Hi, for next autumn we want a remote-controlled robot car on mecanum wheels, for kids of six and up: a small car with a robot's head, glowing eyes and a few tunes. It drives sideways as easily as ahead and turns on the spot. We sell it under our own name, and a toy moulder builds it for us, 100,000 a year. Without the handset it should cost us no more than 9 dollars at his gate. His people have screwdrivers and small hand presses, but nobody to drill or trim parts, so whatever leaves a mould must be ready to fit.

The box allows 180 mm long, 175 wide and 145 high, and I'd like it under 500 g. It runs indoors on hard floors: at least 0.4 m/s ahead, and 0.25 m/s sideways with the nose swinging no more than 10 degrees in the first second. It should climb a 15 degree ramp, and a child leaning a hand on it, say 100 N, mustn't break it. The pack shot is from the side, so the front and rear wheels on a side must look the same.

Our charging lead takes one loose 3.7 V lithium-ion cell, so the car runs on that: half an hour of play at about 3.5 W. EN 71 and EN 62115 apply. The cell may only come out with a tool, and no screw may get lost when it does. The plug-ins we already sell have to fit. The spoiler needs two slots 14.2 x 2.4 mm, 6 deep and 51.6 apart. Each side wing needs two openings 8 x 5 mm at 10 mm centres. The front tool needs two openings 9.2 x 5.2 mm at 11.4 mm centres.

The designer's answer:

**What the floor asks of a wheel**

I size for the full 500 g, which is 4.9 N. On a 15 degree ramp the car needs 4.9 × sin 15° = 1.3 N, and I allow 0.15 × 4.9 = 0.7 N for drag. That makes 2.0 N, or 0.5 N a wheel. The hand's 100 N, shared by the four wheels, puts 25 N on each, and since a mecanum wheel often stands on one roller, that roller must carry all of it.

I take a 60 mm wheel. The ramp then needs 0.5 N × 0.030 m = 0.015 N m. At 150 rpm the car does 0.47 m/s. A 50 mm wheel at the same speed gives only 0.39 m/s, and its thinner rollers would leave less than 1 mm of soft tread at their ends.

**Rollers that close the circle**

Each wheel has eight rollers on a circle of 23.7 mm radius, 12.6 mm thick at the waist and 28.6 mm long. Six would be cheaper, but each would have to span 60 degrees. Its ends would then lie 27.4 mm from the axle, which leaves at most 2.6 mm of radius where the core alone needs 2.5. With eight, I lean the rollers 50 degrees to the axle. Each then covers the 45 degrees it must, with a dip of less than 0.1 mm where the rounded ends take over from each other; at 45 degrees of lean a roller of this length would cover only about 43. Neighbouring axes pass 12.2 mm apart where each barrel is 11.5 mm thick, so about 0.6 mm stays free.

A roller is a polypropylene core with a TPE tread moulded over it. The core turns on a 2 mm steel pin between two lugs, one on each ABS flange. With 25 N in the middle the pin sees 12.5 N × 15.9 mm / 0.785 mm³ = 253 MPa, which cold-drawn C10C stands, yielding at about 300. A plain pin pressed into plastic could walk out, so the pin is a countersunk rivet whose hollow tail is flared in a hand press. It also ties the two flanges together.

The lug holes lie askew to the mould's draw. Drilling is ruled out, and slides would mean eight to a flange. So each hole is shaped by the two mould halves, which meet in it on a face leaning 3 degrees: half round on one side, half round on the other.

**A slide carried by two wheels**

The usual mecanum car has like wheels on its diagonals. The pack shot wants like wheels on each side, so I put one hand on the right and the other on the left. The car can still move every way, but the wheels no longer share the work. With a 126 mm track and a 97 mm wheelbase, the levers for turning are 63 ∓ 48.5 × tan 40°, or 22 mm at the front and 104 mm at the rear. In a slide both pairs turn the car the same way, so the rear pair has to hold back a little and the front pair carries all the side load.

I limit the slide to 0.28 m/s, reached in 0.3 s. That takes 0.5 N to accelerate and 0.7 N of drag. A front wheel then needs 1.2 / (2 tan 40°) × 104/82 × 0.030 = 0.027 N m. The wheels turn at half speed there, where the motor still has at least half of its 0.06 N m stall torque. Equal voltages would swing the nose, so the controller reads each motor's current and regulates speed. On a draggy floor that alone could still let the nose swing 16 degrees in the first second, so a yaw-rate sensor on the main board tells the controller how to steer it back.

**Forty-eight to one, standing upright**

A 130-size motor at 7,200 rpm needs 48:1 for 150 rpm, and gives 0.025 N m running. Ready-made gear motors are 70 mm long with the output near one end; two in line would overlap between the axles. So we mould our own case. Two stages would put a 69-tooth wheel of module 0.6 on the axle, 41 mm across, and it would hang below the 15 mm belly. Three stages of 3.6, 3.7 and 3.6 fold upward instead, with the motor about 26 mm above the axle. The cans lie across the car, tail to tail, with 1 mm between them. Acetal and nylon alternate through the train, so like never runs on like.

The output gear is nylon, moulded round a 5 mm steel shaft that runs in plain moulded bores. The shaft is bought with its knurl, flats and thread, so the moulder only lays it in the mould. Eight ball bearings a car would eat into the 9 dollars for a toy that runs half an hour at a time. To spare the shaft, the outer bearing reaches into the wheel and leaves 13 mm of overhang to the wheel's middle, or 21 mm when the wheel stands on the outer end of a roller. A hand at the worst place puts 77 N on one wheel. A 6 mm shaft moulded in one with the gear would then see 77 N × 21 mm / 21.2 mm³ = 76 MPa, and nylon yields at about 45, which is 45 N on a wheel. The steel shaft sees 77 N × 21 mm / 12.3 mm³ = 131 MPa and stands it; even mild steel yields above 200. A collar on the gear cover stands under an arch in the body's flank and takes the wheel's load into the shell. One case and one cover serve all four corners, again for the price.

**Shells, cell and leads**

The shells are ABS with 1.5 mm walls: chassis below, body above, and a head in two parts on a keyed, hollow neck. At this volume moulding is the only sensible way. The body's mould has slides for the wing sockets and the open nose, and the spoiler slots draw straight. The ear is drawn so that one piece fits both sides, which saves a mould; its slant leans forward on one side and back on the other.

The cell is a 14500 of 500 mAh: 3.7 V × 0.5 Ah / 3.5 W = 0.53 h. A 10440 of 350 mAh stops after 22 minutes, and an 18650 weighs about 45 g against 18. It lies across the car in a bay under the belly. The door hooks in with two tabs and closes with a necked screw that cannot leave it. The cell's coupling is on a flying lead, so it can be drawn out and pulled apart.

The main board sits on the bay's roof. Each motor is limited to 0.51 A. With all four stalled and 0.22 A for logic, light and sound, the car draws 2.3 A, within the 3 A of cell and coupling. Motors, switch, eyes and speaker each have their own kind of plug, so a swap does no harm. The eye lead runs up the neck and has a loop, so the body can be lifted before it is unplugged.

Assembly starts with four closed drives, four riveted wheels and a finished head. Speaker, switch, drives and board go into the chassis from above, then the plugs, the grille and the body, which four screws hold from below. The wheels follow, each on one screw, then cell and door. A wheel comes off for service without opening the car.

**Against the brief**

- Size: met, 162.5 × 155.4 × 130 mm over the front socket, wheels and head ribs, within 180 × 175 × 145.
- Mass: to be weighed as drawn, and missed with what the hand load still asks for. I estimate 477 g, of which the steel shafts cost 24 g. That leaves 23 g for the wires and the parts on the boards, which I haven't counted. Thicker roller pins add 33 g and make it 510 g, so at least 10 g, and the weight of those wires and parts, has to be saved elsewhere.
- Speed ahead: met at the cell's 3.7 V, 0.47 m/s against 0.4; to be tested near the end of a charge.
- Sideways: the motors allow 0.28 m/s against 0.25, but the grip isn't shown: starting, a front wheel pushes 0.91 N / cos 40° = 1.2 N along its roller, as much as it carries. The start has to be slowed to suit the tread's measured grip. The heading is to be tested: with the motors' speeds alone I estimate 2 to 16 degrees of swing in the first second, so a draggy floor may miss the 10. Changing the front wheels over would cure it with the same pieces, but spoils the pack shot. So the main board has a yaw-rate sensor, by which the controller steers the nose back during the slide; its price comes on top in the costing.
- Ramp: met, 0.015 N m needed against 0.025.
- Hand load: missed at the worst place. Shared by four wheels, the 100 N is held by shafts and pins. On the outer edge of the rear block, right over the rear axle and 33.5 mm from the middle, it puts 100 × (63 + 33.5) / 126 = 77 N on one wheel. The steel shaft stands that with 131 MPa, but a roller pin sees 38.5 N × 15.9 mm / 0.785 mm³ = 780 MPa and bends. Shells, lugs and bearings are to be tested. Before release the roller pins must grow to 3 mm, for 38.5 N × 15.9 mm / 2.65 mm³ = 231 MPa. The room for cores and lugs, and for the larger rivet heads above the floor, has to be worked out. The model still has the 2 mm pins.
- Half an hour at 3.5 W: not shown, 0.53 h on the cell's rated capacity, which a drain of about 1 A won't fully yield. The margin is thin and an aged cell will fall short, so one of more capacity has to be found and run down.
- Like wheels on each side: met.
- Plug-ins: wing and front tool met, with openings of 8 × 5 and 9.2 × 5.2 mm at 10 and 11.4 mm centres. Spoiler missed: draft leaves its slots 14.07 × 2.27 of the 14.2 × 2.4 mm at their lower end, so they must grow by 0.13 mm both ways.
- Cell behind a tool, no loose screw: met. It does mean a screwdriver at every charge. Whether the buyer's charging lead fits the cell's JST RCY plug has to be asked.
- EN 71 and EN 62115: to be tested.
- Ready from the mould: no moulding is drilled; whether every gate breaks off cleanly enough to need no trimming is to be tested.
- Only screwdrivers and hand presses: missed. The door's insert is set with heat, leads are soldered, and trim and speaker are glued; a press-in insert, ready-soldered leads and press or snap fits are needed.
- Eyes, tunes, turning on the spot: the hardware allows them; the controller's program and the tunes are still to be written.
- 9 dollars: not costed. Plain bearings, one gear case and cover for all corners and one ear for both sides serve it; the steel shafts, thicker pins and yaw-rate sensor work against it.

One more weak spot: the lugs end only 1 mm inside the treads, so this is a car for hard floors, and deep carpet will drag on them.

design.py (build123d, millimetres) builds the pieces and their assembly, and ends with product, the parts list, where each made piece names the folder of its shop programs. Its other words: bodies: what moves as one, the first standing still; joins: how the copies of a body hold; joints: a tree, each at 0 in the pose drawn; stops: copies that meet at the end of a range; couples: gears, screws, belts and cables; rolls: how it runs on the floor; cables: drawn only; order: each copy with the way it comes from, and how far; show: about six seconds of the product at work; along: threaded on before the wire is fixed; yearly: how many are made in a year; spec: the ratings, loads, sizes and flows of such a product; drives: what moves each axis. Part 1 of 2:

FILE: design.py
"""Remote-controlled robot car on four mecanum wheels. The nose points to -y, the car's left is +x."""
import collections
import functools
import math

from build123d import *


def sin(angle):
    return math.sin(math.radians(angle))


def cos(angle):
    return math.cos(math.radians(angle))


def tan(angle):
    return math.tan(math.radians(angle))


# ---- Mouldings and screws
WALL, RIB, EDGE_R, BLEND_R = 1.5, 1.1, 1.0, 4
CORNER_R, CASE_CORNER_R, ROOT_R = 0.75, 0.65, 0.4  # inside corners between walls, and at the roots of ribs and bosses
DRAFT, CORE_DRAFT = 1.0, 0.6
SHUT_OFF = 3  # the draft where a mould's halves pass each other
GATE_POCKET_D, GATE_POCKET = 1.8, 0.6  # room for a gate's scar
SCREW_D, PILOT_D, CLEAR_D, BOSS_D, WELL_D = 2.2, 1.75, 2.4, 4.6, 5.0  # thread-forming screw ST2.2
SHORT_SCREW, LONG_SCREW = 6.5, 9.5
PEG_D, PEG_PLAY = 2.2, 0.15
PILLAR_CUP = 1.0  # a boss nests this deep in its pillar

# ---- Axles
WHEEL_R, AXLE_Y, HALF_TRACK = 30, 48.5, 63
AXLE_Z = WHEEL_R
CORNERS = {"front right": (-1, -1), "front left": (1, -1), "rear right": (-1, 1), "rear left": (1, 1)}

# ---- Body and chassis
HALF_WIDTH, HALF_DECK, SHOULDER = 42.4, 33.5, 6.0
BELLY_Z, CHINE_Z, SEAM_Z, DECK_Z, BLOCK_Z = 15, 23, 24.2, 67.5, 97.5
NOSE_Y, CHIN_Y, CREASE_Y, BLOCK_FOOT_Y, BLOCK_TOP_Y, TAIL_Y = -80, -73, -66.5, 21, 30, 73
NOSE_Z, CHIN_Z, CHEEK_Z, NOSE_SEAM_Z = 60.8, 26.3, 31.8, 33.6
FLOOR_Z = BELLY_Z + WALL
BONNET_SLOPE = (DECK_Z - NOSE_Z) / (CREASE_Y - NOSE_Y)
RAIL_X, RAIL_T = 31.2, 2.0
RAIL = [(-47, 66.8), (-47.2, 74), (-61.7, 74), (-79, 62.6), (-79.1, 60.6), (CREASE_Y, 66.8)]
MARK_Y, MARK_PITCH, MARK_W, MARK_L, MARK_RISE, MARK_STRIP = -74, 8.8, 4.2, 9, 1.0, 26
SLOT_X, SLOT_Y, SLOT_W, SLOT_L, SLOT_DEPTH = 25.8, 50.4, 2.4, 14.2, 6  # for the plug-in spoiler
WING_Y, WING_Z, WING_PITCH, WING_H, WING_OUT, WING_RIB_OUT, WING_DROOP = -1, 41, 10, 6, 1.5, 2.8, 2  # socket for a plug-in wing
ARCH_W, ARCH_Z, ARCH_PLAY = 10, 36, 0.2
HITCH_X, HITCH_Y, HITCH_Z0, HITCH_Z1, HITCH_LIP = 12.4, -81.5, 15.6, 26.8, 2.5  # front socket
HITCH_HOLE_W, HITCH_HOLE_Z0, HITCH_HOLE_Z1 = 9.2, 18.3, 23.5
BODY_SCREWS = [(x, y) for x in (-29, 29) for y in (-22, 17.5)]
BODY_BOSS_Z = 56
BAY_X, BAY_Y, BAY_W, BAY_Z, LEDGE = 27.5, -2.5, 23, 32.3, 1.6  # battery bay under the belly
DOOR_SLIDE, DOOR_TAB_W, DOOR_TAB_Y, DOOR_NOTCH_H, DOOR_SCREW, DOOR_SEAT_Z = 2, 3, 9, 2.2, (21, 4.7), 17.5
CAPTIVE_D, CAPTIVE_L, CAPTIVE_THREAD, CAPTIVE_NECK, CAPTIVE_HOLE, INSERT_D = 2, 10, 4, 1.4, 1.7, 3  # the door's necked M2 screw and its brass insert
DOOR_BOSS_Z = DOOR_SEAT_Z + CAPTIVE_L - CAPTIVE_THREAD
CELL_D, CELL_L, CELL_Y, CELL_Z, CRADLE_X, CRADLE_END_Y = 14.5, 52.5, -6.2, 24.7, 9, 2.4  # 14500 cell
RCY_W, RCY_H, RCY_L, RCY_PLUG_L, RCY_DEPTH, RCY_WALL, RCY_PITCH = 6.8, 4.2, 19, 16, 9, 0.7, 2.5  # the cell's JST RCY coupling
RCY_X, RCY_Y = -7.5, 4.9  # it lies beside the cell, right behind the door
SPEAKER_D, SPEAKER_H, SPEAKER_Y, SPEAKER_Z = 23, 4.5, AXLE_Y, 17.5
SWITCH_Y, SWITCH_Z, SWITCH_PITCH, SWITCH_TRAVEL, SWITCH_PLATE, KNOB = -44, 23, 15, 3, 0.5, 3  # panel slide switch

# ---- Grille: octagons as half width, half height and corner height
GRILLE_Z, FRAME_T, GRILLE_BACK_Y, WEDGE_TIP_X, WEDGE_HALF = 43.9, 2, -75, 24.4, 2.1
FRAME, COLLAR, MOUTH, THROAT, GRILLE_BACK = (42, 16.9, 5.5), (39.6, 14.5, 4.4), (38.5, 13.4, 3.9), (35.5, 8.3, 2.6), (36.6, 9, 3)
WEDGE_END_X = MOUTH[0] - 0.15, THROAT[0] - 0.45  # a wedge's outer end, clear of the recess's round corner
MESH_PITCH, MESH_D, MESH_DEPTH, MESH_COLUMNS, MESH_ROWS = 2, 1.6, 0.1, 33, 7  # shallow dimples on its back wall, at twice the pitch
GRILLE_TAB, GRILLE_TAB_X, GRILLE_TAB_Y, WEDGE_PEG_X = 1.2, (15, 29), NOSE_Y + WALL + 0.15, 29.5

# ---- Head
HEAD_HALF, HEAD_FLAT, HEAD_BEVEL = 26, 18.5, 4.8
HEAD_Z0, HEAD_CHINE_Z, HEAD_SEAM_Z, BROW_Z, HEAD_Z1 = 70.5, 77.5, 78.7, 115, 123
FACE_Y, BROW_Y, HEAD_BACK_Y = -63, -54, 7
NAPE = [(2.5, 105), (0, 86)]
HEAD_SEAM = [(-15.3, HEAD_SEAM_Z), (-5.65, 88.7), (-3.3, 106.8), (1.4, 115.9), (HEAD_BACK_Y + 5.5, 112.8)]
HEAD_SCREWS, HEAD_BOSS_Z = [(x, y) for x in (-14.5, 14.5) for y in (-44, -20)], 112
NECK_Y, NECK_D, SPIGOT_D, NECK_BORE, NECK_SCREW_X, NECK_SEAT = -32, 25, 10.4, 8, 8.6, 2.2
FACE_W, FACE_H, FACE_R, FACE_Z, FACE_T = 34, 31.4, 5, 97.3, 1.8
FLANGE_W, FLANGE_H, FLANGE_BACK, WEB_X, WEB_Z = 35.8, 33.6, 2.9, 17.2, 109
EYE_X, EYE_UP, EYE_W, EYE_H, EYE_R, EYE_LINE, EYE_SPLIT = 8.4, 1.4, 13.2, 14.2, 5.2, 2.6, 1.8
LENS_W, LENS_H, LENS_T, BAFFLE_DEPTH = 30.4, 16, 1.2, 8
BAFFLE_H = LENS_H + 2 * GATE_POCKET  # inside; it clears the gate's scar on the lens's edge
EYE_BOARD_W, EYE_BOARD_H, EYE_BOARD_T, EYE_SCREW_Y = 32, 28.4, 1.2, 11
EYE_WIRES = [(5, -11.5), (8.6, -11.5)]
EAR_Y, EAR_Z, EAR_H, EAR_PEG_X = -32.5, 96.5, 4, 5
EAR = [(10.5, 14), (-9.5, 14), (-15, 0.5), (-15, -10.5), (-12, -13.5), (7, -13.5), (13.5, 0), (13.5, 11)]
CREST_X, CREST_Y, CREST_W, CREST_L, CREST_H, CREST_PEG_Y = 10, -23, 7.4, 42.5, 7, 11

# ---- Wheel: z runs outward along the axle from the wheel's middle
ROLLERS, ROLLER_ANGLE = 8, 50
ROLLER_R, TREAD_END_R, LUG_R = 6.3, 4.05, 2.7
ROLLER_CIRCLE = WHEEL_R - ROLLER_R
LUG_CREST_R = WHEEL_R - 1  # the lugs stay under the treads, clear of the floor when the wheel leans in its play
TREAD_L, CORE_L, CORE_END_D, CORE_D, CORE_BORE, CORE_LAND = 28.6, 29.4, 5, 5.6, 2.2, 10
PIN_D, END_PLAY, LUG_T = 2, 0.4, 2
LUG_AT = (CORE_L + END_PLAY) / 2
LUG_FACE = LUG_AT + LUG_T
PIN_SLIP_D, PIN_POINT = 2.1, 0.2
RIVET_HEAD_D, RIVET_CONE, RIVET_RIM, RIVET_BORE, RIVET_BORE_L = 3.2, 55, 0.2, 1.2, 1.8  # a roller's pin is a countersunk, semi-tubular rivet
RIVET_SINK, LUG_SINK = ((RIVET_HEAD_D - d) / 2 / tan(RIVET_CONE) for d in (PIN_D, PIN_SLIP_D))
FLANGE_R, FLANGE_Z0, FLANGE_Z1, SLIT_X, SLIT_W, SLIT_END, LOBE_TIP = 27.8, 12.7, 14.7, 19.6, 1.1, 4.5, 4.5
LOBE_WEB_X, LOBE_WEB_Y, LOBE_WEB_T = (17.2, 20.3), (2.5, 11), 1.2  # bridges each slit from behind and braces the lug
DISH_R, DISH_Z, HUB_JOINT_Z, HUB_CAP_R, HUB_CAP_Z = 15, 9.4, 7.4, 9.6, 12
HUB_PEG_CIRCLE, HUB_PEG_GAP = 6.4, 0.1
HUB_PEGS = [(2.3, PEG_PLAY), (1.9, 2 * PEG_PLAY), (1.9, 2 * PEG_PLAY)] * 2  # hole and play: two thick pegs clock the flanges, the thin ones lie free
DRUM_R, HUB_TUBE_D, HUB_SEAT_Z, HUB_SOCKET_D, HUB_END_Z = 14, 7.6, 3, 9, -12.4
HUB_GATES = [(0, -2.6), (0, 2.6)]  # on the end of the outer flange's pilot
SHAFT_D, SHAFT_FLATS = 4.6, 3.7  # the steel shaft's double-flat end
WHEEL_SCREW_D, WHEEL_SCREW_L, WHEEL_CLEAR_D = 2, 8, 2.2
SHAFT_END = HALF_TRACK + HUB_SEAT_Z - 2 * WALL

# ---- Gear case: origin on the axle in the car's middle, y up, z outward; 1:48 in three stages
STAGES = [(0.5, 10, 36), (0.5, 10, 37), (0.6, 10, 36)]  # module, pinion, wheel; from the motor to the axle
STAGE_ANGLES = [120, 18, 117]  # from each wheel toward its pinion
SHIFT, BACKLASH = 0.35, 0.1
MOTOR_FACE, CASE_FACE, POCKET_Z, COVER_Z, CASE_WALL, GEAR_ROOM = 27.5, 29, 24.6, 37.4, 1.3, 0.55
OUTPUT_TEETH, SECOND_TEETH, FIRST_TEETH, PINION_TEETH = (25.1, 28.9), (29.5, 32.5), (33.1, 36.1), (32.9, 36.9)
GEAR_PLAY, GEAR_HUB_D, GEAR_BORE, PINION_BORE, GEAR_PIN_L = 0.2, 4, 2.15, 1.9, (14, 18)
GATES, GATE_CIRCLE = 3, 5  # a compound gear's gates are sunk in its wheel's face
GEAR_PIN_END, JOURNAL_D, BEARING_D, OUTPUT_HUB_D, JOURNAL_Z = 39, 5, 5.25, 7.7, (21, 56)
BEARING_BOSS_D, BEARING_END = 9.2, 50  # the bearing reaches into the wheel, so that the shaft overhangs by only 13
MOTOR_W, MOTOR_H, MOTOR_L, MOTOR_BOSS_D, MOTOR_SHAFT_L, MOTOR_SCREW_X = 20, 15, 25, 6, 9.5, 6.2  # 130 can
MOTOR_TAB_X, MOTOR_TAB_Z, MOTOR_TAB_L, MOTOR_SLEEVE = 4, -23, 2.5, 3
COVER_SCREWS, COVER_PEGS = [(16.4, 0.5), (-16.2, 25)], [(16.6, 5), (-13.9, 28.3)]
FOOT_X, FOOT_Y, FOOT_Z, FOOT_W, FOOT_T, FOOT_RIB = 16, -5.8, 17.5, 7, 2.1, 5


def gear_centres():
    """Motor, first gear, second gear and axle."""
    centres = [(0, 0)]
    for (module, pinion, wheel), angle in zip(STAGES[::-1], STAGE_ANGLES[::-1]):
        distance = module * (pinion + wheel) / 2
        centres.insert(0, (centres[0][0] + distance * cos(angle), centres[0][1] + distance * sin(angle)))
    return centres


MOTOR_AT, FIRST_AT, SECOND_AT, OUTPUT_AT = gear_centres()
RATIOS = [wheel / pinion for _, pinion, wheel in STAGES]

# ---- Main board, on the battery bay's roof
BOARD_W, BOARD_L, BOARD_T, BOARD_Z, BOARD_SCREW_X, BOARD_HOLE_D = 45, 52, 1.6, 38.5, 19, 2.5
# JST series: pitch, end pin to end face, depth, height, middle of the body from the pins, pin, hole, height with the plug
Series = collections.namedtuple("Series", "pitch end depth height offset pin hole top")
PH, XH, ZH = Series(2, 1.95, 4.5, 6, -0.55, 0.6, 0.75, 8), Series(2.5, 2.45, 5.75, 7, -0.525, 0.64, 1, 9.8), Series(1.5, 1.5, 3.5, 4.5, -0.45, 0.5, 0.73, 5.6)
# Series and poles: each kind of lead has a plug of its own. The eyes' middle pole is empty, so that the speaker's plug closes no circuit there
MOTOR_PLUG, SWITCH_PLUG, EYE_PLUG, SPEAKER_PLUG = (PH, 2), (XH, 2), (ZH, 3), (ZH, 2)
SOCKET_WALL, SOCKET_FLOOR, SOCKET_TAIL, PLUG_GRIP = 0.5, 1.5, 3.4, 0.06
SOCKETS = {"front right": (-17, -21.5), "front left": (17, -21.5), "rear right": (-17, 21.5), "rear left": (17, 21.5),
           "switch": (-6.7, -21.5), "eyes": (6, -21.5), "speaker": (-6, 21.5)}
PLUGS = {**dict.fromkeys(CORNERS, MOTOR_PLUG), "switch": SWITCH_PLUG, "eyes": EYE_PLUG, "speaker": SPEAKER_PLUG}
AERIAL_AT = (19.2, 5.2)
LEAD_AT, LEAD_PITCH, LEAD_RELIEF, LEAD_HOLE_D = (-19.5, 7.5), 4.2, 10.2, 2.2  # the supply's flying lead is laced through two holes, ahead of its pads
WIRE_D, LEAD_D = 1.0, 1.2


# ======== Shared features

def outline(points, plane=Plane.XY, inset=0.0):
    """A closed outline of straight lines, set in all round by inset."""
    with BuildSketch(plane) as sketch:
        with BuildLine():
            Polyline(*points, close=True)
        make_face()
        if inset:
            offset(amount=-inset, kind=Kind.INTERSECTION)
    return sketch.sketch


def pad(x, y, width, length, z, radius=0.0):
    """A level rectangle about x, y."""
    with BuildSketch(Plane.XY.offset(z)) as sketch:
        with Locations((x, y)):
            RectangleRounded(width, length, radius) if radius else Rectangle(width, length)
    return sketch.sketch


def block(xs, ys, zs, mode=Mode.ADD):
    with Locations((min(xs), min(ys), min(zs))):
        Box(*(abs(b - a) for a, b in (xs, ys, zs)), align=Align.MIN, mode=mode)


def posts(places, d, root, tip, draft=CORE_DRAFT, mode=Mode.ADD):
    """Round bosses along z: d across at the tip, wider toward the root by their draft."""
    length, on_end = abs(tip - root), (Align.CENTER, Align.CENTER, Align.MIN)
    radii = (d / 2 + length * tan(draft), d / 2)[::1 if tip > root else -1]
    with Locations(*[(x, y, min(root, tip)) for x, y in places]):
        if draft:
            Cone(*radii, length, align=on_end, mode=mode)
        else:
            Cylinder(d / 2, length, align=on_end, mode=mode)


def bores(places, d, mouth, floor, draft=0.0):
    """Cored holes along z, d across at the floor."""
    posts(places, d, mouth, floor, draft, Mode.SUBTRACT)


def lead_in(places, d, mouth, way, size=0.3):
    """The chamfer at the mouth of a hole that runs up (way 1) or down (-1)."""
    bores(places, d - 0.1, mouth, mouth + way * (size + 0.05), 45)


def pilots(places, mouth, floor, d=PILOT_D):
    bores(places, d - 2 * abs(floor - mouth) * tan(CORE_DRAFT), mouth, floor, CORE_DRAFT)
    lead_in(places, d, mouth, math.copysign(1, floor - mouth))


def level_edges(piece, z):
    return piece.edges().filter_by(lambda edge: all(abs(edge.position_at(t).Z - z) < 0.01 for t in (0, 0.4, 1)))


def round_joint(piece, radius):
    """Rounds the corners in which the last feature meets the piece."""
    fillet(piece.edges(Select.NEW), radius)


def pillars(piece, places, floor, top):
    """Pillars that reach up to the bosses of the upper shell."""
    posts(places, WELL_D + 2 * RIB, floor + WALL / 2, top + PILLAR_CUP)
    round_joint(piece, ROOT_R)


def screw_wells(places, floor, top):
    """Each pillar is hollow for a screw from below, and a boss nests in its top."""
    bores(places, WELL_D, floor - 1, top - WALL, CORE_DRAFT)
    bores(places, BOSS_D + 0.2, top + PILLAR_CUP, top, 8)
    bores(places, CLEAR_D, top - WALL, top)


def cut_facet(point, normal, inset=0.0):
    """Cuts a flat facet, on both sides of the car if it looks sideways."""
    for side in (1, -1) if normal[0] else (1,):
        plane = Plane((side * point[0], *point[1:]), z_dir=(side * normal[0], *normal[1:]))
        split(bisect_by=plane.offset(-inset), keep=Keep.BOTTOM)


def facet(a, b, c):
    """The facet through three corners, counted anticlockwise from outside."""
    return a, tuple((Vector(b) - Vector(a)).cross(Vector(c) - Vector(a)))


def bevelled(profile, half_flat, half, bevel, foot_z, inset, blends=(), facets=()):
    """A side profile drawn across the car and bevelled toward both flanks, with wide blends at some corners; with inset, the room inside it."""
    slope = math.degrees(math.atan2(bevel, half - half_flat))
    flat, run = half_flat - inset * tan(slope / 2), half - half_flat + 0.2
    sections = []
    for x, set_in in ((flat, inset), (flat + run, inset + run * tan(slope))):
        with BuildSketch(Plane.YZ.offset(x)) as section:
            add(outline(profile, Plane.XY, set_in))
            for corner in blends:
                fillet(section.vertices().sort_by_distance(corner)[0], BLEND_R)
        sections.append(section.sketch)
    with BuildPart() as hull:
        extrude(sections[0], -flat)
        loft(sections, ruled=True)
        mirror(about=Plane.YZ)
        cut_facet((half, 0, foot_z), (1, 0, tan(DRAFT)), inset)
        if not inset:
            fillet(hull.edges(), EDGE_R)
        for point, normal in facets:
            cut_facet(point, normal, inset)
        if inset == WALL:
            fillet(hull.edges(), CORNER_R)
    return hull.part


def below(seam):
    """All that lies under a seam which is drawn in side view."""
    with BuildPart() as zone:
        extrude(outline([(-120, 0), (-120, seam[0][1]), *seam, (120, seam[-1][1]), (120, 0)], Plane.YZ), 80, both=True)
    return zone.part


def octagon(size, y, grow=0.0):
    """An outline of the grille, upright at y."""
    x, z, corner = size[0] + grow, size[1] + grow, size[2] + grow / 2
    run = corner * (FRAME[0] - HALF_DECK) / FRAME[2]
    right = [(x - run, -z), (x, corner - z), (x, z - corner), (x - run, z)]
    return outline(right + [(-u, v) for u, v in right[::-1]], Plane((0, y, GRILLE_Z), (1, 0, 0), (0, -1, 0)))


def bonnet_z(y):
    return NOSE_Z + (y - NOSE_Y) * BONNET_SLOPE


def flank_x(z):
    return HALF_WIDTH - (z - SEAM_Z) * tan(DRAFT)


# ======== Body, chassis and grille

SEAM = [(NOSE_Y, NOSE_SEAM_Z), (CHIN_Y + 0.3, SEAM_Z)]
NOSE_FACET = (0, NOSE_Y, NOSE_SEAM_Z), (0, -1, tan(CORE_DRAFT))
BONNET = Plane((0, MARK_Y, bonnet_z(MARK_Y)), (1, 0, 0), (0, -BONNET_SLOPE, 1))
FEET = [(side * FOOT_Z, end * AXLE_Y + way * FOOT_X) for side, end in CORNERS.values() for way in (-1, 1)]
BOARD_SCREWS = [(side * BOARD_SCREW_X, BAY_Y) for side in (-1, 1)]
SWITCH_SCREWS = [(side * SWITCH_PITCH / 2, SWITCH_Y) for side in (-1, 1)]
NECK_SCREWS = [(side * NECK_SCREW_X, NECK_Y) for side in (-1, 1)]


@functools.cache
def body_hull(inset=0.0):
    reach = NOSE_Y - 15
    step = [(BLOCK_FOOT_Y, DECK_Z), (BLOCK_TOP_Y, BLOCK_Z)]
    profile = [(reach, 0), (reach, bonnet_z(reach)), (CREASE_Y, DECK_Z), *step,
               (TAIL_Y - (BLOCK_Z - SEAM_Z) * tan(DRAFT), BLOCK_Z), (TAIL_Y + SEAM_Z * tan(DRAFT), 0)]
    return bevelled(profile, HALF_DECK, HALF_WIDTH, SHOULDER, SEAM_Z, inset, step)


def spigot_section(z, play=0.0):
    """The neck's spigot; its rib keys the head."""
    with BuildSketch(Plane.XY.offset(z)) as sketch:
        with Locations((0, NECK_Y)):
            Circle(SPIGOT_D / 2 + play)
        with Locations((0, NECK_Y + SPIGOT_D / 2 + play)):
            Rectangle(2.4 + 2 * play, 2.4)
    return sketch.sketch


def marks_section(z, play=0.0):
    with BuildSketch(Plane.XY.offset(z)) as sketch:
        with Locations((0, MARK_Y)), GridLocations(MARK_PITCH, 0, 3, 1):
            SlotOverall(MARK_L + 2 * play, MARK_W + 2 * play, rotation=90)
    return sketch.sketch


def arches_section():
    """The arches for the axles; their sides lean as far as a shut-off needs"""
    spread = ARCH_W / 2 + (ARCH_Z - CHINE_Z) * tan(SHUT_OFF)
    with BuildSketch(Plane.YZ) as sketch:
        for y in (-AXLE_Y, AXLE_Y):
            with BuildLine():
                Polyline((y - ARCH_W / 2, ARCH_Z), (y - spread, CHINE_Z), (y + spread, CHINE_Z), (y + ARCH_W / 2, ARCH_Z))
                ThreePointArc((y + ARCH_W / 2, ARCH_Z), (y, ARCH_Z + ARCH_W / 2 - 0.1), (y - ARCH_W / 2, ARCH_Z))
            make_face()
    return sketch.sketch


def make_body():
    with BuildPart() as rail:
        extrude(outline(RAIL, Plane.YZ.offset(RAIL_X)), RAIL_T, both=True)
        for side in (-1, 1):
            split(bisect_by=Plane((RAIL_X + side * RAIL_T / 2, 0, RAIL[1][1]), z_dir=(side, 0, tan(DRAFT))), keep=Keep.BOTTOM)
        fillet(rail.edges().filter_by(lambda e: e.center().Z > bonnet_z(min(e.center().Y, CREASE_Y)) + 0.3), 0.5)
    with BuildPart() as body:
        add(body_hull())
        add(body_hull(WALL), mode=Mode.SUBTRACT)
        add([rail.part, rail.part.mirror(Plane.YZ)])
        # Open nose, with a lip that holds the grille's two upper tabs
        block((-HALF_DECK + 2, HALF_DECK - 2), (NOSE_Y, NOSE_Y + WALL), (GRILLE_Z + COLLAR[1] + 0.1, NOSE_Z - 0.4))
        cut_facet(*NOSE_FACET)
        add(below(SEAM), mode=Mode.SUBTRACT)
        extrude(marks_section(NOSE_Z - 2, PEG_PLAY), 10, mode=Mode.SUBTRACT)
        extrude(arches_section(), HALF_WIDTH + 1, both=True, mode=Mode.SUBTRACT)
        for side in (-1, 1):
            # Wing socket: a ledge that droops to a peg at its nose, over three ribs, two openings and a catch
            root, ledge, proud = (side * (flank_x(WING_Z) + out) for out in (-0.5, WING_OUT, WING_RIB_OUT))
            nose, knee, tail, under = WING_Y - 2 * WING_PITCH + 1, WING_Y - 1.4 * WING_PITCH, WING_Y + WING_PITCH + 1, WING_Z + WING_H
            lower = [(nose + 1, under - WING_DROOP), (knee, under), (tail, under)]
            extrude(outline(lower + [(y, z + WALL) for y, z in lower[::-1]], Plane.YZ.offset(root)), abs(ledge - root), dir=(side, 0, 0))
            block((root, proud), (nose, nose + WALL), (under - WING_DROOP, under - WING_DROOP + WALL + 0.5))
            for k in (-1, 0, 1):
                block((root, proud), (WING_Y + k * WING_PITCH - 1, WING_Y + k * WING_PITCH + 1), (WING_Z + 1, under + 1))
            block((root, ledge), (WING_Y - 2, WING_Y + 2), (WING_Z - 3, WING_Z + 1))
            for k in (-1, 0):
                block((side * HALF_DECK, proud), (WING_Y + k * WING_PITCH + 1, WING_Y + (k + 1) * WING_PITCH - 1), (WING_Z + 1, under), Mode.SUBTRACT)
            # Spoiler slot in its collar
            extrude(pad(side * SLOT_X, SLOT_Y, SLOT_W + 2 * RIB, SLOT_L + 2 * RIB, BLOCK_Z - SLOT_DEPTH, 1), SLOT_DEPTH - 1, taper=-DRAFT)
            round_joint(body, ROOT_R)
            extrude(pad(side * SLOT_X, SLOT_Y, SLOT_W, SLOT_L, BLOCK_Z), -SLOT_DEPTH, taper=CORE_DRAFT, mode=Mode.SUBTRACT)
        # Thickened seat of the neck, and the bosses for the chassis
        posts([(0, NECK_Y)], NECK_D + 10, DECK_Z - 1, DECK_Z - NECK_SEAT, 80)
        extrude(spigot_section(DECK_Z, PEG_PLAY), -NECK_SEAT, mode=Mode.SUBTRACT)
        bores(NECK_SCREWS, CLEAR_D, DECK_Z, DECK_Z - NECK_SEAT)
        posts(BODY_SCREWS, BOSS_D, DECK_Z - 1, BODY_BOSS_Z)
        round_joint(body, ROOT_R)
        pilots(BODY_SCREWS, BODY_BOSS_Z, DECK_Z - WALL)
    return body.part


@functools.cache
def chassis_hull(inset=0.0):
    corner = (HALF_WIDTH, TAIL_Y - SHOULDER, CHINE_Z)
    facets = [((0, 0, BELLY_Z), (0, 0, -1)), ((0, NOSE_Y, 0), (0, -1, 0)),
              facet((HALF_DECK, 0, BELLY_Z), (HALF_DECK, 1, BELLY_Z), (HALF_WIDTH, 0, CHINE_Z)),
              facet((0, CHIN_Y, BELLY_Z), (1, CHIN_Y, BELLY_Z), (0, NOSE_Y, CHIN_Z)),
              facet((HALF_WIDTH, CHIN_Y, CHINE_Z), (HALF_WIDTH, NOSE_Y, CHEEK_Z), (HALF_DECK, NOSE_Y, CHIN_Z)),
              facet((0, TAIL_Y - 4, BELLY_Z), (0, TAIL_Y, CHINE_Z), (1, TAIL_Y, CHINE_Z)),
              facet(corner, (HALF_DECK, TAIL_Y - 4, BELLY_Z), (HALF_DECK, TAIL_Y, CHINE_Z))]
    right = [(HALF_WIDTH, NOSE_Y - 5), corner[:2], (HALF_DECK, TAIL_Y)]
    with BuildPart() as hull:
        extrude(outline(right + [(-x, y) for x, y in right[::-1]], Plane.XY, inset), GRILLE_Z)
        for point, normal in facets:
            cut_facet(point, normal, inset)
        if inset == WALL:
            fillet(hull.edges(), CORNER_R)
    return hull.part


def tab_notches():
    """The door's tabs pass under the bay's end wall here."""
    with BuildPart() as notches:
        for way in (-1, 1):
            extrude(pad(-BAY_X - 2, BAY_Y + way * DOOR_TAB_Y, 6, DOOR_TAB_W + 0.6, FLOOR_Z), DOOR_NOTCH_H)
    return notches.part


def make_chassis():
    with BuildPart() as chassis:
        add(chassis_hull())
        # Front socket: a plate with two openings on three webs, and a lip
        for x in (1 - HITCH_X, 0, HITCH_X - 1):
            extrude(pad(x, (HITCH_Y + CHIN_Y + 1.5) / 2, 2.1, CHIN_Y + 0.5 - HITCH_Y, HITCH_Z1), HITCH_Z0 - HITCH_Z1, taper=CORE_DRAFT)
        extrude(pad(0, HITCH_Y + 0.9, 2 * HITCH_X + 0.2, 1.8, HITCH_Z1), HITCH_Z0 - HITCH_Z1, taper=CORE_DRAFT)
        block((1 - HITCH_X, HITCH_X - 1), (HITCH_Y + 1, CHIN_Y), (HITCH_HOLE_Z1, HITCH_Z1))
        block((-HITCH_X - 0.2, HITCH_X + 0.2), (HITCH_Y - HITCH_LIP, HITCH_Y + 1), (HITCH_Z0, HITCH_HOLE_Z0 - 0.3))
        for side in (-1, 1):
            block((side * 1.1, side * (1.1 + HITCH_HOLE_W)), (HITCH_Y - 1, HITCH_Y + 1.85), (HITCH_HOLE_Z0, HITCH_HOLE_Z1), Mode.SUBTRACT)
        add(chassis_hull(WALL), mode=Mode.SUBTRACT)
        add(below(SEAM), mode=Mode.INTERSECT)
        extrude(octagon(COLLAR, NOSE_Y + 2 * WALL, 0.1), 3 * WALL, dir=(0, -1, 0), mode=Mode.SUBTRACT)
        # Lips that locate the body; the axles' bearing bosses lie in their notches
        lip = HALF_WIDTH - WALL - 0.15
        for side in (-1, 1):
            extrude(outline([(side * x, z) for x, z in [(lip - RIB, SEAM_Z + 2), (lip - 0.4, SEAM_Z + 2), (lip, SEAM_Z + 1), (lip, SEAM_Z), (lip + 0.3, SEAM_Z),
                                                        (lip + 0.3, CHINE_Z), (lip - RIB - 0.1, CHINE_Z - 1.5)]], Plane.XZ), AXLE_Y + 14, both=True)
        block((-HALF_DECK + 4, HALF_DECK - 4), (TAIL_Y - WALL - 0.15 - RIB, TAIL_Y - WALL - 0.15), (SEAM_Z, SEAM_Z + 2))
        extrude(outline([(TAIL_Y - WALL - 0.15 - RIB, SEAM_Z), (TAIL_Y - 1, SEAM_Z), (TAIL_Y - 1, CHINE_Z), (TAIL_Y - WALL - 0.25 - RIB, CHINE_Z - 3.5)], Plane.YZ), HALF_DECK - 4, both=True)
        with Locations(*[(0, y, AXLE_Z) for y in (-AXLE_Y, AXLE_Y)]):
            Cylinder(BEARING_BOSS_D / 2 + 0.2, 2 * HALF_WIDTH, rotation=(0, 90, 0), mode=Mode.SUBTRACT)
        # Battery bay with the door's rebate, the notches for its tabs and the cell's cradles
        extrude(pad(DOOR_SLIDE / 2, BAY_Y, 2 * (BAY_X + LEDGE + RIB) + DOOR_SLIDE, BAY_W + 2 * (LEDGE + RIB), FLOOR_Z - 0.5, 2), WALL + 0.3, taper=DRAFT)
        round_joint(chassis, ROOT_R)
        extrude(pad(0, BAY_Y, 2 * (BAY_X + CASE_WALL), BAY_W + 2 * CASE_WALL, FLOOR_Z, 2.3), BAY_Z + WALL - FLOOR_Z, taper=DRAFT)
        round_joint(chassis, CASE_CORNER_R)
        extrude(pad(0, BAY_Y, 2 * BAY_X, BAY_W, FLOOR_Z, 1), BAY_Z - FLOOR_Z, taper=DRAFT, mode=Mode.SUBTRACT)
        fillet(level_edges(chassis, BAY_Z), CASE_CORNER_R)
        extrude(pad(DOOR_SLIDE / 2, BAY_Y, 2 * (BAY_X + LEDGE) + DOOR_SLIDE, BAY_W + 2 * LEDGE, BELLY_Z, 1), WALL, mode=Mode.SUBTRACT)
        add(tab_notches(), mode=Mode.SUBTRACT)
        for way in (-1, 1):
            wall = BAY_Y - BAY_W / 2 - 0.5
            extrude(pad(way * CRADLE_X, (wall + CRADLE_END_Y) / 2, RIB + 0.1, CRADLE_END_Y - wall, BAY_Z + 0.5), CELL_Z + 1 - BAY_Z - 0.5, taper=CORE_DRAFT)
        with Locations((0, CELL_Y, CELL_Z)):
            Cylinder(CELL_D / 2 + 0.05, 2 * (CRADLE_X + 1), rotation=(0, 90, 0), mode=Mode.SUBTRACT)
        # The boss for the door's insert, and the hole through which the flying lead's socket passes
        posts([DOOR_SCREW], 2 * INSERT_D, BAY_Z + 0.5, DOOR_BOSS_Z)
        bores([DOOR_SCREW], INSERT_D, DOOR_BOSS_Z, DOOR_BOSS_Z + CAPTIVE_THREAD)
        bores([DOOR_SCREW], CLEAR_D, DOOR_BOSS_Z + CAPTIVE_THREAD, BAY_Z, CORE_DRAFT)
        lead_in([DOOR_SCREW], INSERT_D, DOOR_BOSS_Z, 1)
        extrude(pad(LEAD_AT[0], BAY_Y + LEAD_AT[1] - 0.4, RCY_H + 1, RCY_W + 0.8, BAY_Z, 0.5), WALL, mode=Mode.SUBTRACT)
        # Bosses for the board, the gear cases and the switch
        posts(BOARD_SCREWS, BOSS_D, BAY_Z + 1, BOARD_Z)
        round_joint(chassis, ROOT_R)
        posts([(x, BAY_Y + way * (BAY_W / 2 - 1)) for x in (-11, 11) for way in (-1, 1)], 2, BAY_Z + 1, BOARD_Z)
        pilots(BOARD_SCREWS, BOARD_Z, BAY_Z + 0.7)
        for places, top in ((FEET, AXLE_Z + FOOT_Y), (SWITCH_SCREWS, SWITCH_Z)):
            posts(places, BOSS_D, FLOOR_Z - 0.5, top)
            round_joint(chassis, ROOT_R)
            pilots(places, top, FLOOR_Z - 0.3)
        extrude(pad(0, SWITCH_Y, KNOB + SWITCH_TRAVEL + 1, KNOB + 0.8, BELLY_Z, 0.5), WALL, mode=Mode.SUBTRACT)
        # The speaker's ring seat over its slots
        posts([(0, SPEAKER_Y)], SPEAKER_D + 2 * RIB + 0.2, FLOOR_Z - 0.5, SPEAKER_Z + 2.5, DRAFT)
        round_joint(chassis, ROOT_R)
        bores([(0, SPEAKER_Y)], SPEAKER_D + 0.2, SPEAKER_Z + 2.5, SPEAKER_Z)
        bores([(0, SPEAKER_Y)], SPEAKER_D - 2, SPEAKER_Z, FLOOR_Z)
        with BuildSketch(Plane.XY.offset(BELLY_Z)):
            with Locations((0, SPEAKER_Y)), GridLocations(3.4, 0, 5, 1):
                SlotOverall(13, 1.6, rotation=90)
        extrude(amount=WALL, mode=Mode.SUBTRACT)
        pillars(chassis, BODY_SCREWS, BELLY_Z, BODY_BOSS_Z)
        screw_wells(BODY_SCREWS, BELLY_Z, BODY_BOSS_Z)
    return chassis.part


def make_battery_door():
    """Slides its two tabs over the chassis floor and is closed by one captive screw."""
    edge = BAY_X + LEDGE - 0.15
    with BuildPart() as door:
        extrude(pad(0, BAY_Y, 2 * edge, BAY_W + 2 * LEDGE - 0.3, BELLY_Z, 1), WALL)
        for way in (-1, 1):
            y = BAY_Y + way * DOOR_TAB_Y
            tab = [(3 - edge, FLOOR_Z), (-edge, FLOOR_Z), (-edge, FLOOR_Z + 0.1), (-edge - DOOR_SLIDE + 0.6, FLOOR_Z + 0.1), (-edge - DOOR_SLIDE + 0.1, FLOOR_Z + 0.5),
                   (-edge - DOOR_SLIDE + 0.1, FLOOR_Z + 1.3), (1.5 - edge, FLOOR_Z + 1.3)]
            extrude(outline(tab, Plane.XZ.offset(-y)), DOOR_TAB_W / 2, both=True)
        # The screw's thread is driven once through the narrow hole; undone, it drops back into the tube and stays there
        posts([DOOR_SCREW], WELL_D + 2, FLOOR_Z, DOOR_SEAT_Z + WALL, DRAFT)
        posts([DOOR_SCREW], BOSS_D, DOOR_SEAT_Z + WALL, DOOR_BOSS_Z)
        bores([DOOR_SCREW], WELL_D - 0.2, BELLY_Z, DOOR_SEAT_Z, DRAFT)
        bores([DOOR_SCREW], CAPTIVE_HOLE, DOOR_SEAT_Z, DOOR_SEAT_Z + WALL)
        lead_in([DOOR_SCREW], CAPTIVE_HOLE, DOOR_SEAT_Z, 1)
        bores([DOOR_SCREW], CLEAR_D, DOOR_BOSS_Z, DOOR_SEAT_Z + WALL, CORE_DRAFT)
        for k in range(4):  # thumb grooves
            extrude(pad(-20 + 2.5 * k, BAY_Y, 1.2, 12, BELLY_Z), 0.4, mode=Mode.SUBTRACT)
    return door.part


def make_grille():
    """The recess in the nose. Its tabs lie behind the lips of body and chassis."""
    with BuildPart() as grille:
        extrude(octagon(COLLAR, NOSE_Y), GRILLE_TAB_Y - NOSE_Y, dir=(0, 1, 0))
        loft([octagon(COLLAR, GRILLE_TAB_Y), octagon(GRILLE_BACK, GRILLE_BACK_Y + WALL)], ruled=True)
        for side in (-1, 1):
            block([side * x for x in GRILLE_TAB_X], (GRILLE_TAB_Y, GRILLE_TAB_Y + GRILLE_TAB), (GRILLE_Z - COLLAR[1] - GRILLE_TAB, GRILLE_Z + COLLAR[1] + GRILLE_TAB))
        with BuildPart(mode=Mode.SUBTRACT) as recess:
            loft([octagon(MOUTH, NOSE_Y), octagon(THROAT, GRILLE_BACK_Y)], ruled=True)
            fillet(recess.edges().filter_by(lambda e: e.center().Y > NOSE_Y + 0.1), CORNER_R)
        # The mesh leaves the wedges' seats plain
        dimples = [at.position for at in GridLocations(MESH_PITCH, MESH_PITCH, MESH_COLUMNS, MESH_ROWS)]
        with Locations(Plane((0, GRILLE_BACK_Y, GRILLE_Z), (1, 0, 0), (0, 1, 0))):
            bores([(at.X, at.Y) for at in dimples if abs(at.X) < WEDGE_TIP_X - 1 or abs(at.Y) > WEDGE_HALF + 1], MESH_D / 4, 0, MESH_DEPTH, math.degrees(math.atan2(3 * MESH_D / 8, MESH_DEPTH)))
        with Locations(*[(side * WEDGE_PEG_X, GRILLE_BACK_Y, GRILLE_Z) for side in (-1, 1)]):
            Cylinder((PEG_D + PEG_PLAY) / 2, 3 * WALL, rotation=(90, 0, 0), mode=Mode.SUBTRACT)
    return grille.part


def make_grille_frame():
    front = NOSE_Y - FRAME_T
    mouth, root = WEDGE_END_X
    side_slope = (mouth - root) / (GRILLE_BACK_Y - NOSE_Y)
    with BuildPart() as frame:
        extrude(octagon(FRAME, NOSE_Y), FRAME_T, dir=(0, -1, 0))
        extrude(octagon(MOUTH, NOSE_Y), FRAME_T, dir=(0, -1, 0), mode=Mode.SUBTRACT)
        chamfer(frame.edges().group_by(Axis.Y)[0], 0.3)
        # Two wedges reach to the grille's back, where their pegs are cemented
        sections = []
        for y, tip, shoulder, half in ((front + 0.4, 24.8, 26.6, 1.5), (GRILLE_BACK_Y, WEDGE_TIP_X, 25.8, WEDGE_HALF)):
            end = root + (GRILLE_BACK_Y - y) * side_slope
            sections.append(outline([(tip, -half), (end, -half), (end, half), (shoulder, half)], Plane((0, y, GRILLE_Z), (1, 0, 0), (0, -1, 0))))
        loft(sections, ruled=True)
        with Locations((WEDGE_PEG_X, GRILLE_BACK_Y + 1, GRILLE_Z)):
            Cylinder(PEG_D / 2, 3, rotation=(90, 0, 0))
        mirror(about=Plane.YZ)
    return frame.part


def make_bonnet_marks():
    """Three ovals on a strip that is cemented under the bonnet."""
    with BuildPart() as marks:
        extrude(marks_section(NOSE_Z - 4), 12, taper=CORE_DRAFT)
        split(bisect_by=BONNET.offset(MARK_RISE), keep=Keep.BOTTOM)
        fillet(marks.faces().filter_by(BONNET).edges(), 0.6)
        with BuildPart(mode=Mode.PRIVATE) as strip:
            extrude(pad(0, MARK_Y + 0.5, MARK_STRIP, 5, NOSE_Z - 4, 1), 12)
            split(bisect_by=BONNET.offset(-WALL), keep=Keep.BOTTOM)
        add(strip.part)
        split(bisect_by=BONNET.offset(-WALL - RIB), keep=Keep.TOP)
    return marks.part


# ======== Head

def face_y(z):
    return FACE_Y + (z - HEAD_SEAM_Z) * tan(DRAFT)


FACE_PLANE = Plane((0, face_y(FACE_Z), FACE_Z), (1, 0, 0), (0, -cos(DRAFT), sin(DRAFT)))
EAR_PLANES = [Plane((side * (HEAD_HALF - (EAR_Z - HEAD_SEAM_Z) * tan(DRAFT)), EAR_Y, EAR_Z), (0, side, 0), (side * cos(DRAFT), 0, sin(DRAFT))) for side in (-1, 1)]
EYE_SCREWS = [(0, EYE_UP + way * EYE_SCREW_Y) for way in (-1, 1)]


@functools.cache
def hood_hull(inset=0.0):
    profile = [(face_y(60), 60), (face_y(BROW_Z), BROW_Z), (BROW_Y, HEAD_Z1), (HEAD_BACK_Y, HEAD_Z1), (HEAD_BACK_Y + (HEAD_Z1 - 60) * tan(DRAFT), 60)]
    return bevelled(profile, HEAD_FLAT, HEAD_HALF, HEAD_BEVEL, HEAD_SEAM_Z, inset)


@functools.cache
def head_base_hull(inset=0.0):
    profile = [(face_y(60), 60), (face_y(130), 130), (15.3, 130), *NAPE, (-25, 60)]
    chin = (HEAD_FLAT, FACE_Y + 7, HEAD_Z0)
    facets = [((0, 0, HEAD_Z0), (0, 0, -1)), facet((HEAD_FLAT, 0, HEAD_Z0), (HEAD_FLAT, 1, HEAD_Z0), (HEAD_HALF, 0, HEAD_CHINE_Z)),
              facet((0, chin[1], HEAD_Z0), (1, chin[1], HEAD_Z0), (0, FACE_Y, HEAD_CHINE_Z)),
              facet((HEAD_FLAT, FACE_Y, HEAD_CHINE_Z), chin, (HEAD_HALF, FACE_Y + HEAD_BEVEL, HEAD_CHINE_Z))]
    return bevelled(profile, HEAD_FLAT, HEAD_HALF, HEAD_BEVEL, HEAD_SEAM_Z, inset, facets=facets)


def make_head_hood():
    with BuildPart() as hood:
        add(hood_hull())
        add(hood_hull(WALL), mode=Mode.SUBTRACT)
        add(below(HEAD_SEAM), mode=Mode.SUBTRACT)
        with BuildSketch(FACE_PLANE):
            RectangleRounded(FACE_W + 2 * PEG_PLAY, FACE_H + 2 * PEG_PLAY, FACE_R + PEG_PLAY)
        extrude(amount=WALL + 0.2, both=True, mode=Mode.SUBTRACT)
        # Peg holes for ears and ribs, and the bosses for the base
        for plane in EAR_PLANES:
            with Locations(plane), GridLocations(2 * EAR_PEG_X, 0, 2, 1):
                Cylinder((PEG_D + PEG_PLAY) / 2, 3 * WALL, mode=Mode.SUBTRACT)
        bores([(x, CREST_Y + y) for x in (-CREST_X, CREST_X) for y in (-CREST_PEG_Y, CREST_PEG_Y)], PEG_D + PEG_PLAY, HEAD_Z1, HEAD_Z1 - WALL)
        posts(HEAD_SCREWS, BOSS_D, HEAD_Z1 - 1, HEAD_BOSS_Z)
        round_joint(hood, ROOT_R)
        pilots(HEAD_SCREWS, HEAD_BOSS_Z, HEAD_Z1 - WALL)
    return hood.part


def make_head_base():
    """Chin, nape and neck in one; it meets the hood along the bevels."""
    with BuildPart() as base:
        add(head_base_hull())
        add(head_base_hull(WALL), mode=Mode.SUBTRACT)
        add(below(HEAD_SEAM), mode=Mode.INTERSECT)
        # Neck with its hollow, keyed spigot and two bosses
        posts([(0, NECK_Y)], NECK_D, HEAD_Z0 + 0.5, DECK_Z, DRAFT)
        round_joint(base, ROOT_R)
        bores([(0, NECK_Y)], NECK_D - 2 * WALL, HEAD_Z0 + WALL, DECK_Z + WALL, DRAFT)
        fillet(level_edges(base, DECK_Z + WALL), CORNER_R)
        extrude(spigot_section(DECK_Z), -WALL - 1)
        bores([(0, NECK_Y)], NECK_BORE, DECK_Z + WALL, DECK_Z - WALL - 1, DRAFT)
        posts(NECK_SCREWS, BOSS_D + 0.6, DECK_Z + 1, DECK_Z + LONG_SCREW)
        pilots(NECK_SCREWS, DECK_Z, DECK_Z + LONG_SCREW)
        pillars(base, HEAD_SCREWS, HEAD_Z0, HEAD_BOSS_Z)
        # Two webs from the front pillars back the face's flange
        front = lambda z: face_y(z) + FLANGE_BACK + PEG_PLAY
        pillar_y = HEAD_SCREWS[0][1]
        with BuildPart(mode=Mode.PRIVATE) as web:
            extrude(outline([(front(HEAD_Z0), HEAD_Z0), (front(WEB_Z - 2), WEB_Z - 2), (front(WEB_Z) + 1, WEB_Z), (pillar_y, WEB_Z), (pillar_y + 1, HEAD_Z0)],
                            Plane.YZ.offset(WEB_X)), 2, both=True)
            for side in (-1, 1):
                split(bisect_by=Plane((WEB_X + side * 0.45, 0, WEB_Z), z_dir=(side, 0, tan(CORE_DRAFT))), keep=Keep.BOTTOM)
            add(head_base_hull(WALL / 2), mode=Mode.INTERSECT)
        add([web.part, web.part.mirror(Plane.YZ)])
        screw_wells(HEAD_SCREWS, HEAD_Z0, HEAD_BOSS_Z)
    return base.part


def eyes_section(z, play=0.0):
    """Two rings, each split into an upper and a lower arc."""
    with BuildSketch(Plane.XY.offset(z)) as sketch:
        with Locations((-EYE_X, EYE_UP), (EYE_X, EYE_UP)):
            RectangleRounded(EYE_W - 2 * play, EYE_H - 2 * play, EYE_R - play)
            RectangleRounded(EYE_W - 2 * (EYE_LINE - play), EYE_H - 2 * (EYE_LINE - play), EYE_R - EYE_LINE + play, mode=Mode.SUBTRACT)
            Rectangle(EYE_W + 1, EYE_SPLIT + 2 * play, mode=Mode.SUBTRACT)
    return sketch.sketch


def make_face_mask():
    """The black mask; behind it a flange, the light baffle and two bosses."""
    with BuildPart() as face:
        extrude(pad(0, 0, FLANGE_W, FLANGE_H, -WALL, FACE_R - 2), WALL - FLANGE_BACK)
        extrude(pad(0, 0, FACE_W - 2.4, FACE_H - 2.4, -WALL, FACE_R - 1.2), WALL - FLANGE_BACK, mode=Mode.SUBTRACT)
        extrude(pad(0, 0, FACE_W, FACE_H, 0, FACE_R), -FACE_T)
        extrude(pad(0, EYE_UP, LENS_W + 2.7, BAFFLE_H + 2.4, -FACE_T, 2.2), FACE_T - BAFFLE_DEPTH, taper=CORE_DRAFT)
        posts(EYE_SCREWS, BOSS_D, -FACE_T, -BAFFLE_DEPTH)
        extrude(pad(0, EYE_UP, LENS_W + 0.3, BAFFLE_H, -FACE_T, 1.1), FACE_T - BAFFLE_DEPTH, taper=-CORE_DRAFT, mode=Mode.SUBTRACT)
        pilots(EYE_SCREWS, -BAFFLE_DEPTH, -FACE_T)
        extrude(eyes_section(0), -FACE_T, mode=Mode.SUBTRACT)
    return face.part


def make_eye_lens():
    """Diffuser whose four arcs fill the mask; its legs stand on the eye board."""
    with BuildPart() as lens:
        extrude(pad(0, EYE_UP, LENS_W, LENS_H, -FACE_T, 1), -LENS_T)
        extrude(eyes_section(-FACE_T, PEG_PLAY), FACE_T)
        posts([(x * (LENS_W / 2 - 1.4), EYE_UP + y * (LENS_H / 2 - 1.4)) for x in (-1, 1) for y in (-1, 1)], 1.6, -FACE_T - LENS_T, -BAFFLE_DEPTH, DRAFT)
    return lens.part


def make_eye_board():
    with BuildPart() as board:
        extrude(pad(0, 0, EYE_BOARD_W, EYE_BOARD_H, 0, 3), EYE_BOARD_T)
        bores([(0, -EYE_SCREW_Y), (0, EYE_SCREW_Y)], BOARD_HOLE_D, 0, EYE_BOARD_T)
    return board.part


def make_ear():
    """One piece serves both sides."""
    step, field = EAR_H / 2, EAR_H - 0.9
    with BuildPart() as ear:
        for z0, z1, inset0, inset1 in ((0, step, 0, 0.3), (step, EAR_H, 0.9, 1.7)):
            loft([outline(EAR, Plane.XY.offset(z0), inset0), outline(EAR, Plane.XY.offset(z1), inset1)], ruled=True)
        loft([outline(EAR, Plane.XY.offset(field), 4.6), outline(EAR, Plane.XY.offset(EAR_H), 4.3)], ruled=True, mode=Mode.SUBTRACT)
        # Louvred pad in the sunk field, and the notches in the upper and the lower edge
        extrude(outline([(6.4, 5.2), (-3, 5.2), (-6.4, -0.6), (-6.4, -5.2), (3, -5.2), (6.4, 0.6)], Plane.XY.offset(field)), EAR_H - field)
        for way in (-1, 1):
            extrude(pad(-way * 0.2, way * 1.9, 7, 1.3, EAR_H), field - EAR_H + 0.2, mode=Mode.SUBTRACT)
        for notch in (pad(3.5, EAR[0][1], 2.4, 2.4, 0), pad(-2.5, EAR[4][1], 4, 1.6, 0)):
            extrude(notch, EAR_H, taper=-DRAFT, mode=Mode.SUBTRACT)
        # Cored from behind, with two pegs
        loft([outline(EAR, Plane.XY, 2.4), outline(EAR, Plane.XY.offset(field - 1.3), 2.7)], ruled=True, mode=Mode.SUBTRACT)
        posts([(-EAR_PEG_X, 0), (EAR_PEG_X, 0)], PEG_D - 0.1, field - 1, -WALL - 0.8)
    return ear.part


def crest_hull(inset=0.0):
    with BuildPart() as hull:
        extrude(pad(0, 0, CREST_W - 2 * inset, CREST_L - 2 * inset, 0), CREST_H - inset, taper=6)
        cut_facet((0, -CREST_L / 2, 2), (0, -1, 1.3), inset)
        fillet(hull.edges().filter_by(lambda e: e.center().Z > 0.1), 1.4 - 0.8 * inset)
    return hull.part


def make_head_rib():
    with BuildPart() as rib:
        add(crest_hull())
        add(crest_hull(1.2), mode=Mode.SUBTRACT)
        posts([(0, -CREST_PEG_Y), (0, CREST_PEG_Y)], PEG_D - 0.1, CREST_H - 1, -WALL - 0.8)
    return rib.part


# ======== Wheels

def roller_place(k, hand):
    """Roller k in its wheel, z along its pin. Hand 1 is the car's right."""
    return Rot(0, 0, k * 360 / ROLLERS) * Pos(ROLLER_CIRCLE, 0, 0) * Rot(-hand * ROLLER_ANGLE, 0, 0)


def shut_off(hand):
    """The plane on which the mould's halves meet in the first lug's hole; it looks toward the lug's tip."""
    return Plane((roller_place(0, hand) * Pos(0, 0, LUG_AT + LUG_T / 2)).position, z_dir=(0, hand * cos(SHUT_OFF), sin(SHUT_OFF)))

def lug_hole(hand):
    """The first lug's hole, countersunk from both faces. It draws along the axle: on each side of the shut-off it is half round, and open the other way."""
    inside = Plane(roller_place(0, hand)).offset(LUG_AT)
    with BuildPart() as hole:
        for way, keep in ((-hand, Keep.TOP), (hand, Keep.BOTTOM)):
            with BuildPart():
                with BuildSketch(inside):
                    with Locations((0, way * PIN_SLIP_D / 2)):
                        SlotCenterToCenter(PIN_SLIP_D, PIN_SLIP_D, rotation=90)
                extrude(amount=LUG_T)
                split(bisect_by=shut_off(hand), keep=keep)
        for mouth, way in ((0, 1), (LUG_T, -1)):
            depth = LUG_SINK + 0.1
            revolve(outline([(0, mouth), (RIVET_HEAD_D / 2, mouth), (RIVET_HEAD_D / 2 - depth * tan(RIVET_CONE), mouth + way * depth), (0, mouth + way * depth)],
                            Plane(inside.origin, inside.x_dir, -inside.y_dir)), Axis(inside.origin, inside.z_dir))
    return hole.part


def lobed_plate(hand):
    """What both flanges share: a plate whose lobes each end in a slanted lug, which widens toward its root."""
    handed = lambda points: [(x, hand * y) for x, y in points][::hand]
    outer, flare = ROLLER_CIRCLE + LUG_R, SLIT_X - ROLLER_CIRCLE
    heel = LUG_FACE / sin(ROLLER_ANGLE) - FLANGE_Z1 / tan(ROLLER_ANGLE)  # where a lug's outer face meets the plate's
    root = (LUG_FACE * cos(ROLLER_ANGLE) - FLANGE_Z0) / sin(ROLLER_ANGLE)
    tangent = math.degrees(math.atan2(root, flare) - math.acos(LUG_R / math.hypot(flare, root)))
    with BuildPart() as lug:
        with BuildSketch(Plane(roller_place(0, hand)).offset(LUG_AT)):
            with BuildLine():
                flanks = handed([(LUG_R * cos(tangent), LUG_R * sin(tangent)), (flare, root), (flare, -3 * LUG_R), (LUG_R, -3 * LUG_R), (LUG_R, 0)])
                Polyline(*flanks)
                ThreePointArc(flanks[-1], (0, hand * LUG_R), flanks[0])
            make_face()
        extrude(amount=LUG_T)
        split(bisect_by=Plane.XY.offset(FLANGE_Z1), keep=Keep.BOTTOM)
        Cylinder(LUG_CREST_R, 2 * WHEEL_R, mode=Mode.INTERSECT)
        block(LOBE_WEB_X, [hand * y for y in LOBE_WEB_Y], (FLANGE_Z0 - LOBE_WEB_T, FLANGE_Z0))
        add(lug_hole(hand), mode=Mode.SUBTRACT)
    slit = SLIT_END + SLIT_W / 2
    notch = [(SLIT_X - SLIT_W, slit), (SLIT_X, slit), (SLIT_X, heel), (outer, heel), (FLANGE_R, LOBE_TIP), (FLANGE_R, 0), (outer + 6, 0),
             (outer + 6, FLANGE_R), (SLIT_X - SLIT_W, FLANGE_R)]
    with BuildPart() as plate:
        with BuildSketch(Plane.XY.offset(FLANGE_Z0)):
            Circle(FLANGE_R + 1)
            with PolarLocations(0, ROLLERS):
                add(outline(handed(notch)), mode=Mode.SUBTRACT)
                with Locations((SLIT_X - SLIT_W / 2, hand * slit)):
                    Circle(SLIT_W / 2, mode=Mode.SUBTRACT)
        extrude(amount=FLANGE_Z1 - FLANGE_Z0)
        with PolarLocations(0, ROLLERS):
            add(lug.part)
    return plate.part


def hub_pegs():
    return [((HUB_PEG_CIRCLE * cos(k * 360 / len(HUB_PEGS)), HUB_PEG_CIRCLE * sin(k * 360 / len(HUB_PEGS))), *peg) for k, peg in enumerate(HUB_PEGS)]


def shaft_section(z, play=0.0):
    with BuildSketch(Plane.XY.offset(z)) as sketch:
        Circle((SHAFT_D + play) / 2)
        Rectangle(2 * SHAFT_D, SHAFT_FLATS + play, mode=Mode.INTERSECT)
    return sketch.sketch


AXIS = [(0, 0)]


def outer_flange(hand):
    with BuildPart() as flange:
        add(lobed_plate(hand))
        posts(AXIS, 2 * (DISH_R + CASE_WALL), FLANGE_Z0, HUB_JOINT_Z, DRAFT)
        bores(AXIS, 2 * DISH_R, FLANGE_Z1, DISH_Z, DRAFT)
        # The cap in the dish is cored from behind. The wheel screw lies in its well, which is also the pilot in the inner flange
        posts(AXIS, 2 * HUB_CAP_R, DISH_Z, HUB_CAP_Z, DRAFT)
        bores(AXIS, 2 * (HUB_CAP_R - CASE_WALL), HUB_JOINT_Z, HUB_CAP_Z - WALL, DRAFT)
        posts(AXIS, HUB_TUBE_D, HUB_CAP_Z - WALL, HUB_SEAT_Z - WALL)
        chamfer(flange.edges().group_by(Axis.Z)[0], 0.3)
        bores(AXIS, WELL_D, HUB_CAP_Z, HUB_SEAT_Z, CORE_DRAFT)
        bores(AXIS, WHEEL_CLEAR_D, HUB_SEAT_Z, HUB_SEAT_Z - WALL)
        for place, hole, _ in hub_pegs():
            bores([place], hole, HUB_CAP_Z, HUB_CAP_Z - WALL)
            lead_in([place], hole, HUB_CAP_Z - WALL, 1)
    return flange.part


def inner_flange(hand):
    """Drawn face up like the outer flange."""
    seat = WALL - HUB_SEAT_Z
    with BuildPart() as flange:
        add(lobed_plate(hand))
        posts(AXIS, 2 * DRUM_R, FLANGE_Z0 + 0.5, -HUB_JOINT_Z, DRAFT)
        round_joint(flange, RIB / 2)
        bores(AXIS, 2 * (DRUM_R - RIB), FLANGE_Z1, CASE_WALL - HUB_JOINT_Z, DRAFT)
        posts(AXIS, HUB_TUBE_D + 2.5, -HUB_JOINT_Z + 1, seat + WALL)
        fillet(level_edges(flange, CASE_WALL - HUB_JOINT_Z), CASE_CORNER_R)
        fillet(level_edges(flange, -HUB_JOINT_Z), CASE_CORNER_R + RIB)
        posts(AXIS, HUB_SOCKET_D, seat + WALL, -HUB_END_Z)
        bores(AXIS, HUB_TUBE_D + 0.15, -HUB_JOINT_Z, seat, CORE_DRAFT)
        lead_in(AXIS, HUB_TUBE_D + 0.3, -HUB_JOINT_Z, 1)
        bores(AXIS, WHEEL_CLEAR_D, seat, seat + WALL)
        # The socket takes the shaft's round part for the bending, and its flats for the torque
        flats = HALF_TRACK - JOURNAL_Z[1] - GEAR_PLAY
        extrude(shaft_section(flats, PEG_PLAY + 0.1), seat + WALL - flats, taper=CORE_DRAFT, mode=Mode.SUBTRACT)
        # Pockets clear the gates' scars on the outer flange's pilot
        bores(HUB_GATES, GATE_POCKET_D, seat, seat + GATE_POCKET, 5)
        bores(AXIS, JOURNAL_D + 0.1, -HUB_END_Z, flats, CORE_DRAFT)
        lead_in(AXIS, JOURNAL_D + PEG_PLAY, -HUB_END_Z, -1)
        for place, hole, play in hub_pegs():
            posts([place], hole + 0.5, -HUB_JOINT_Z, WALL + HUB_PEG_GAP - HUB_CAP_Z, DRAFT)
            posts([place], hole - play, -HUB_JOINT_Z, 0.2 - HUB_CAP_Z, 0)
        chamfer(flange.edges().group_by(Axis.Z)[0], 0.3)
    return flange.part


def make_right_outer_flange():
    return outer_flange(1)


def make_left_outer_flange():
    return outer_flange(-1)


def make_right_inner_flange():
    return inner_flange(1)


def make_left_inner_flange():
    return inner_flange(-1)


def core_section():
    return outline([(0, -CORE_L / 2), (CORE_END_D / 2, -CORE_L / 2), (CORE_D / 2, 0), (CORE_END_D / 2, CORE_L / 2), (0, CORE_L / 2)], Plane.XZ)


def make_roller_core():
    """Hard bush; its ends stand out of the tread and take the thrust."""
    with BuildPart() as core:
        revolve(core_section(), Axis.Z)
        bores(AXIS, CORE_BORE, -CORE_LAND / 2, CORE_LAND / 2)
        for way in (-1, 1):
            bores(AXIS, CORE_BORE, way * CORE_L / 2, way * CORE_LAND / 2, CORE_DRAFT)
            lead_in(AXIS, CORE_BORE + 0.2, way * CORE_L / 2, -way)
    return core.part


def make_roller_tread():
    """Its barrel keeps the wheel's outline round."""
    top, bottom = (TREAD_END_R, TREAD_L / 2), (TREAD_END_R, -TREAD_L / 2)
    with BuildPart() as tread:
        with BuildSketch(Plane.XZ) as section:
            with BuildLine():
                ThreePointArc(bottom, (ROLLER_R, 0), top)
                Polyline(top, (0, top[1]), (0, bottom[1]), bottom)
            make_face()
            fillet(section.vertices().group_by(Axis.X)[-1], 0.7)
        revolve(axis=Axis.Z)
        revolve(core_section(), Axis.Z, mode=Mode.SUBTRACT)
    return tread.part
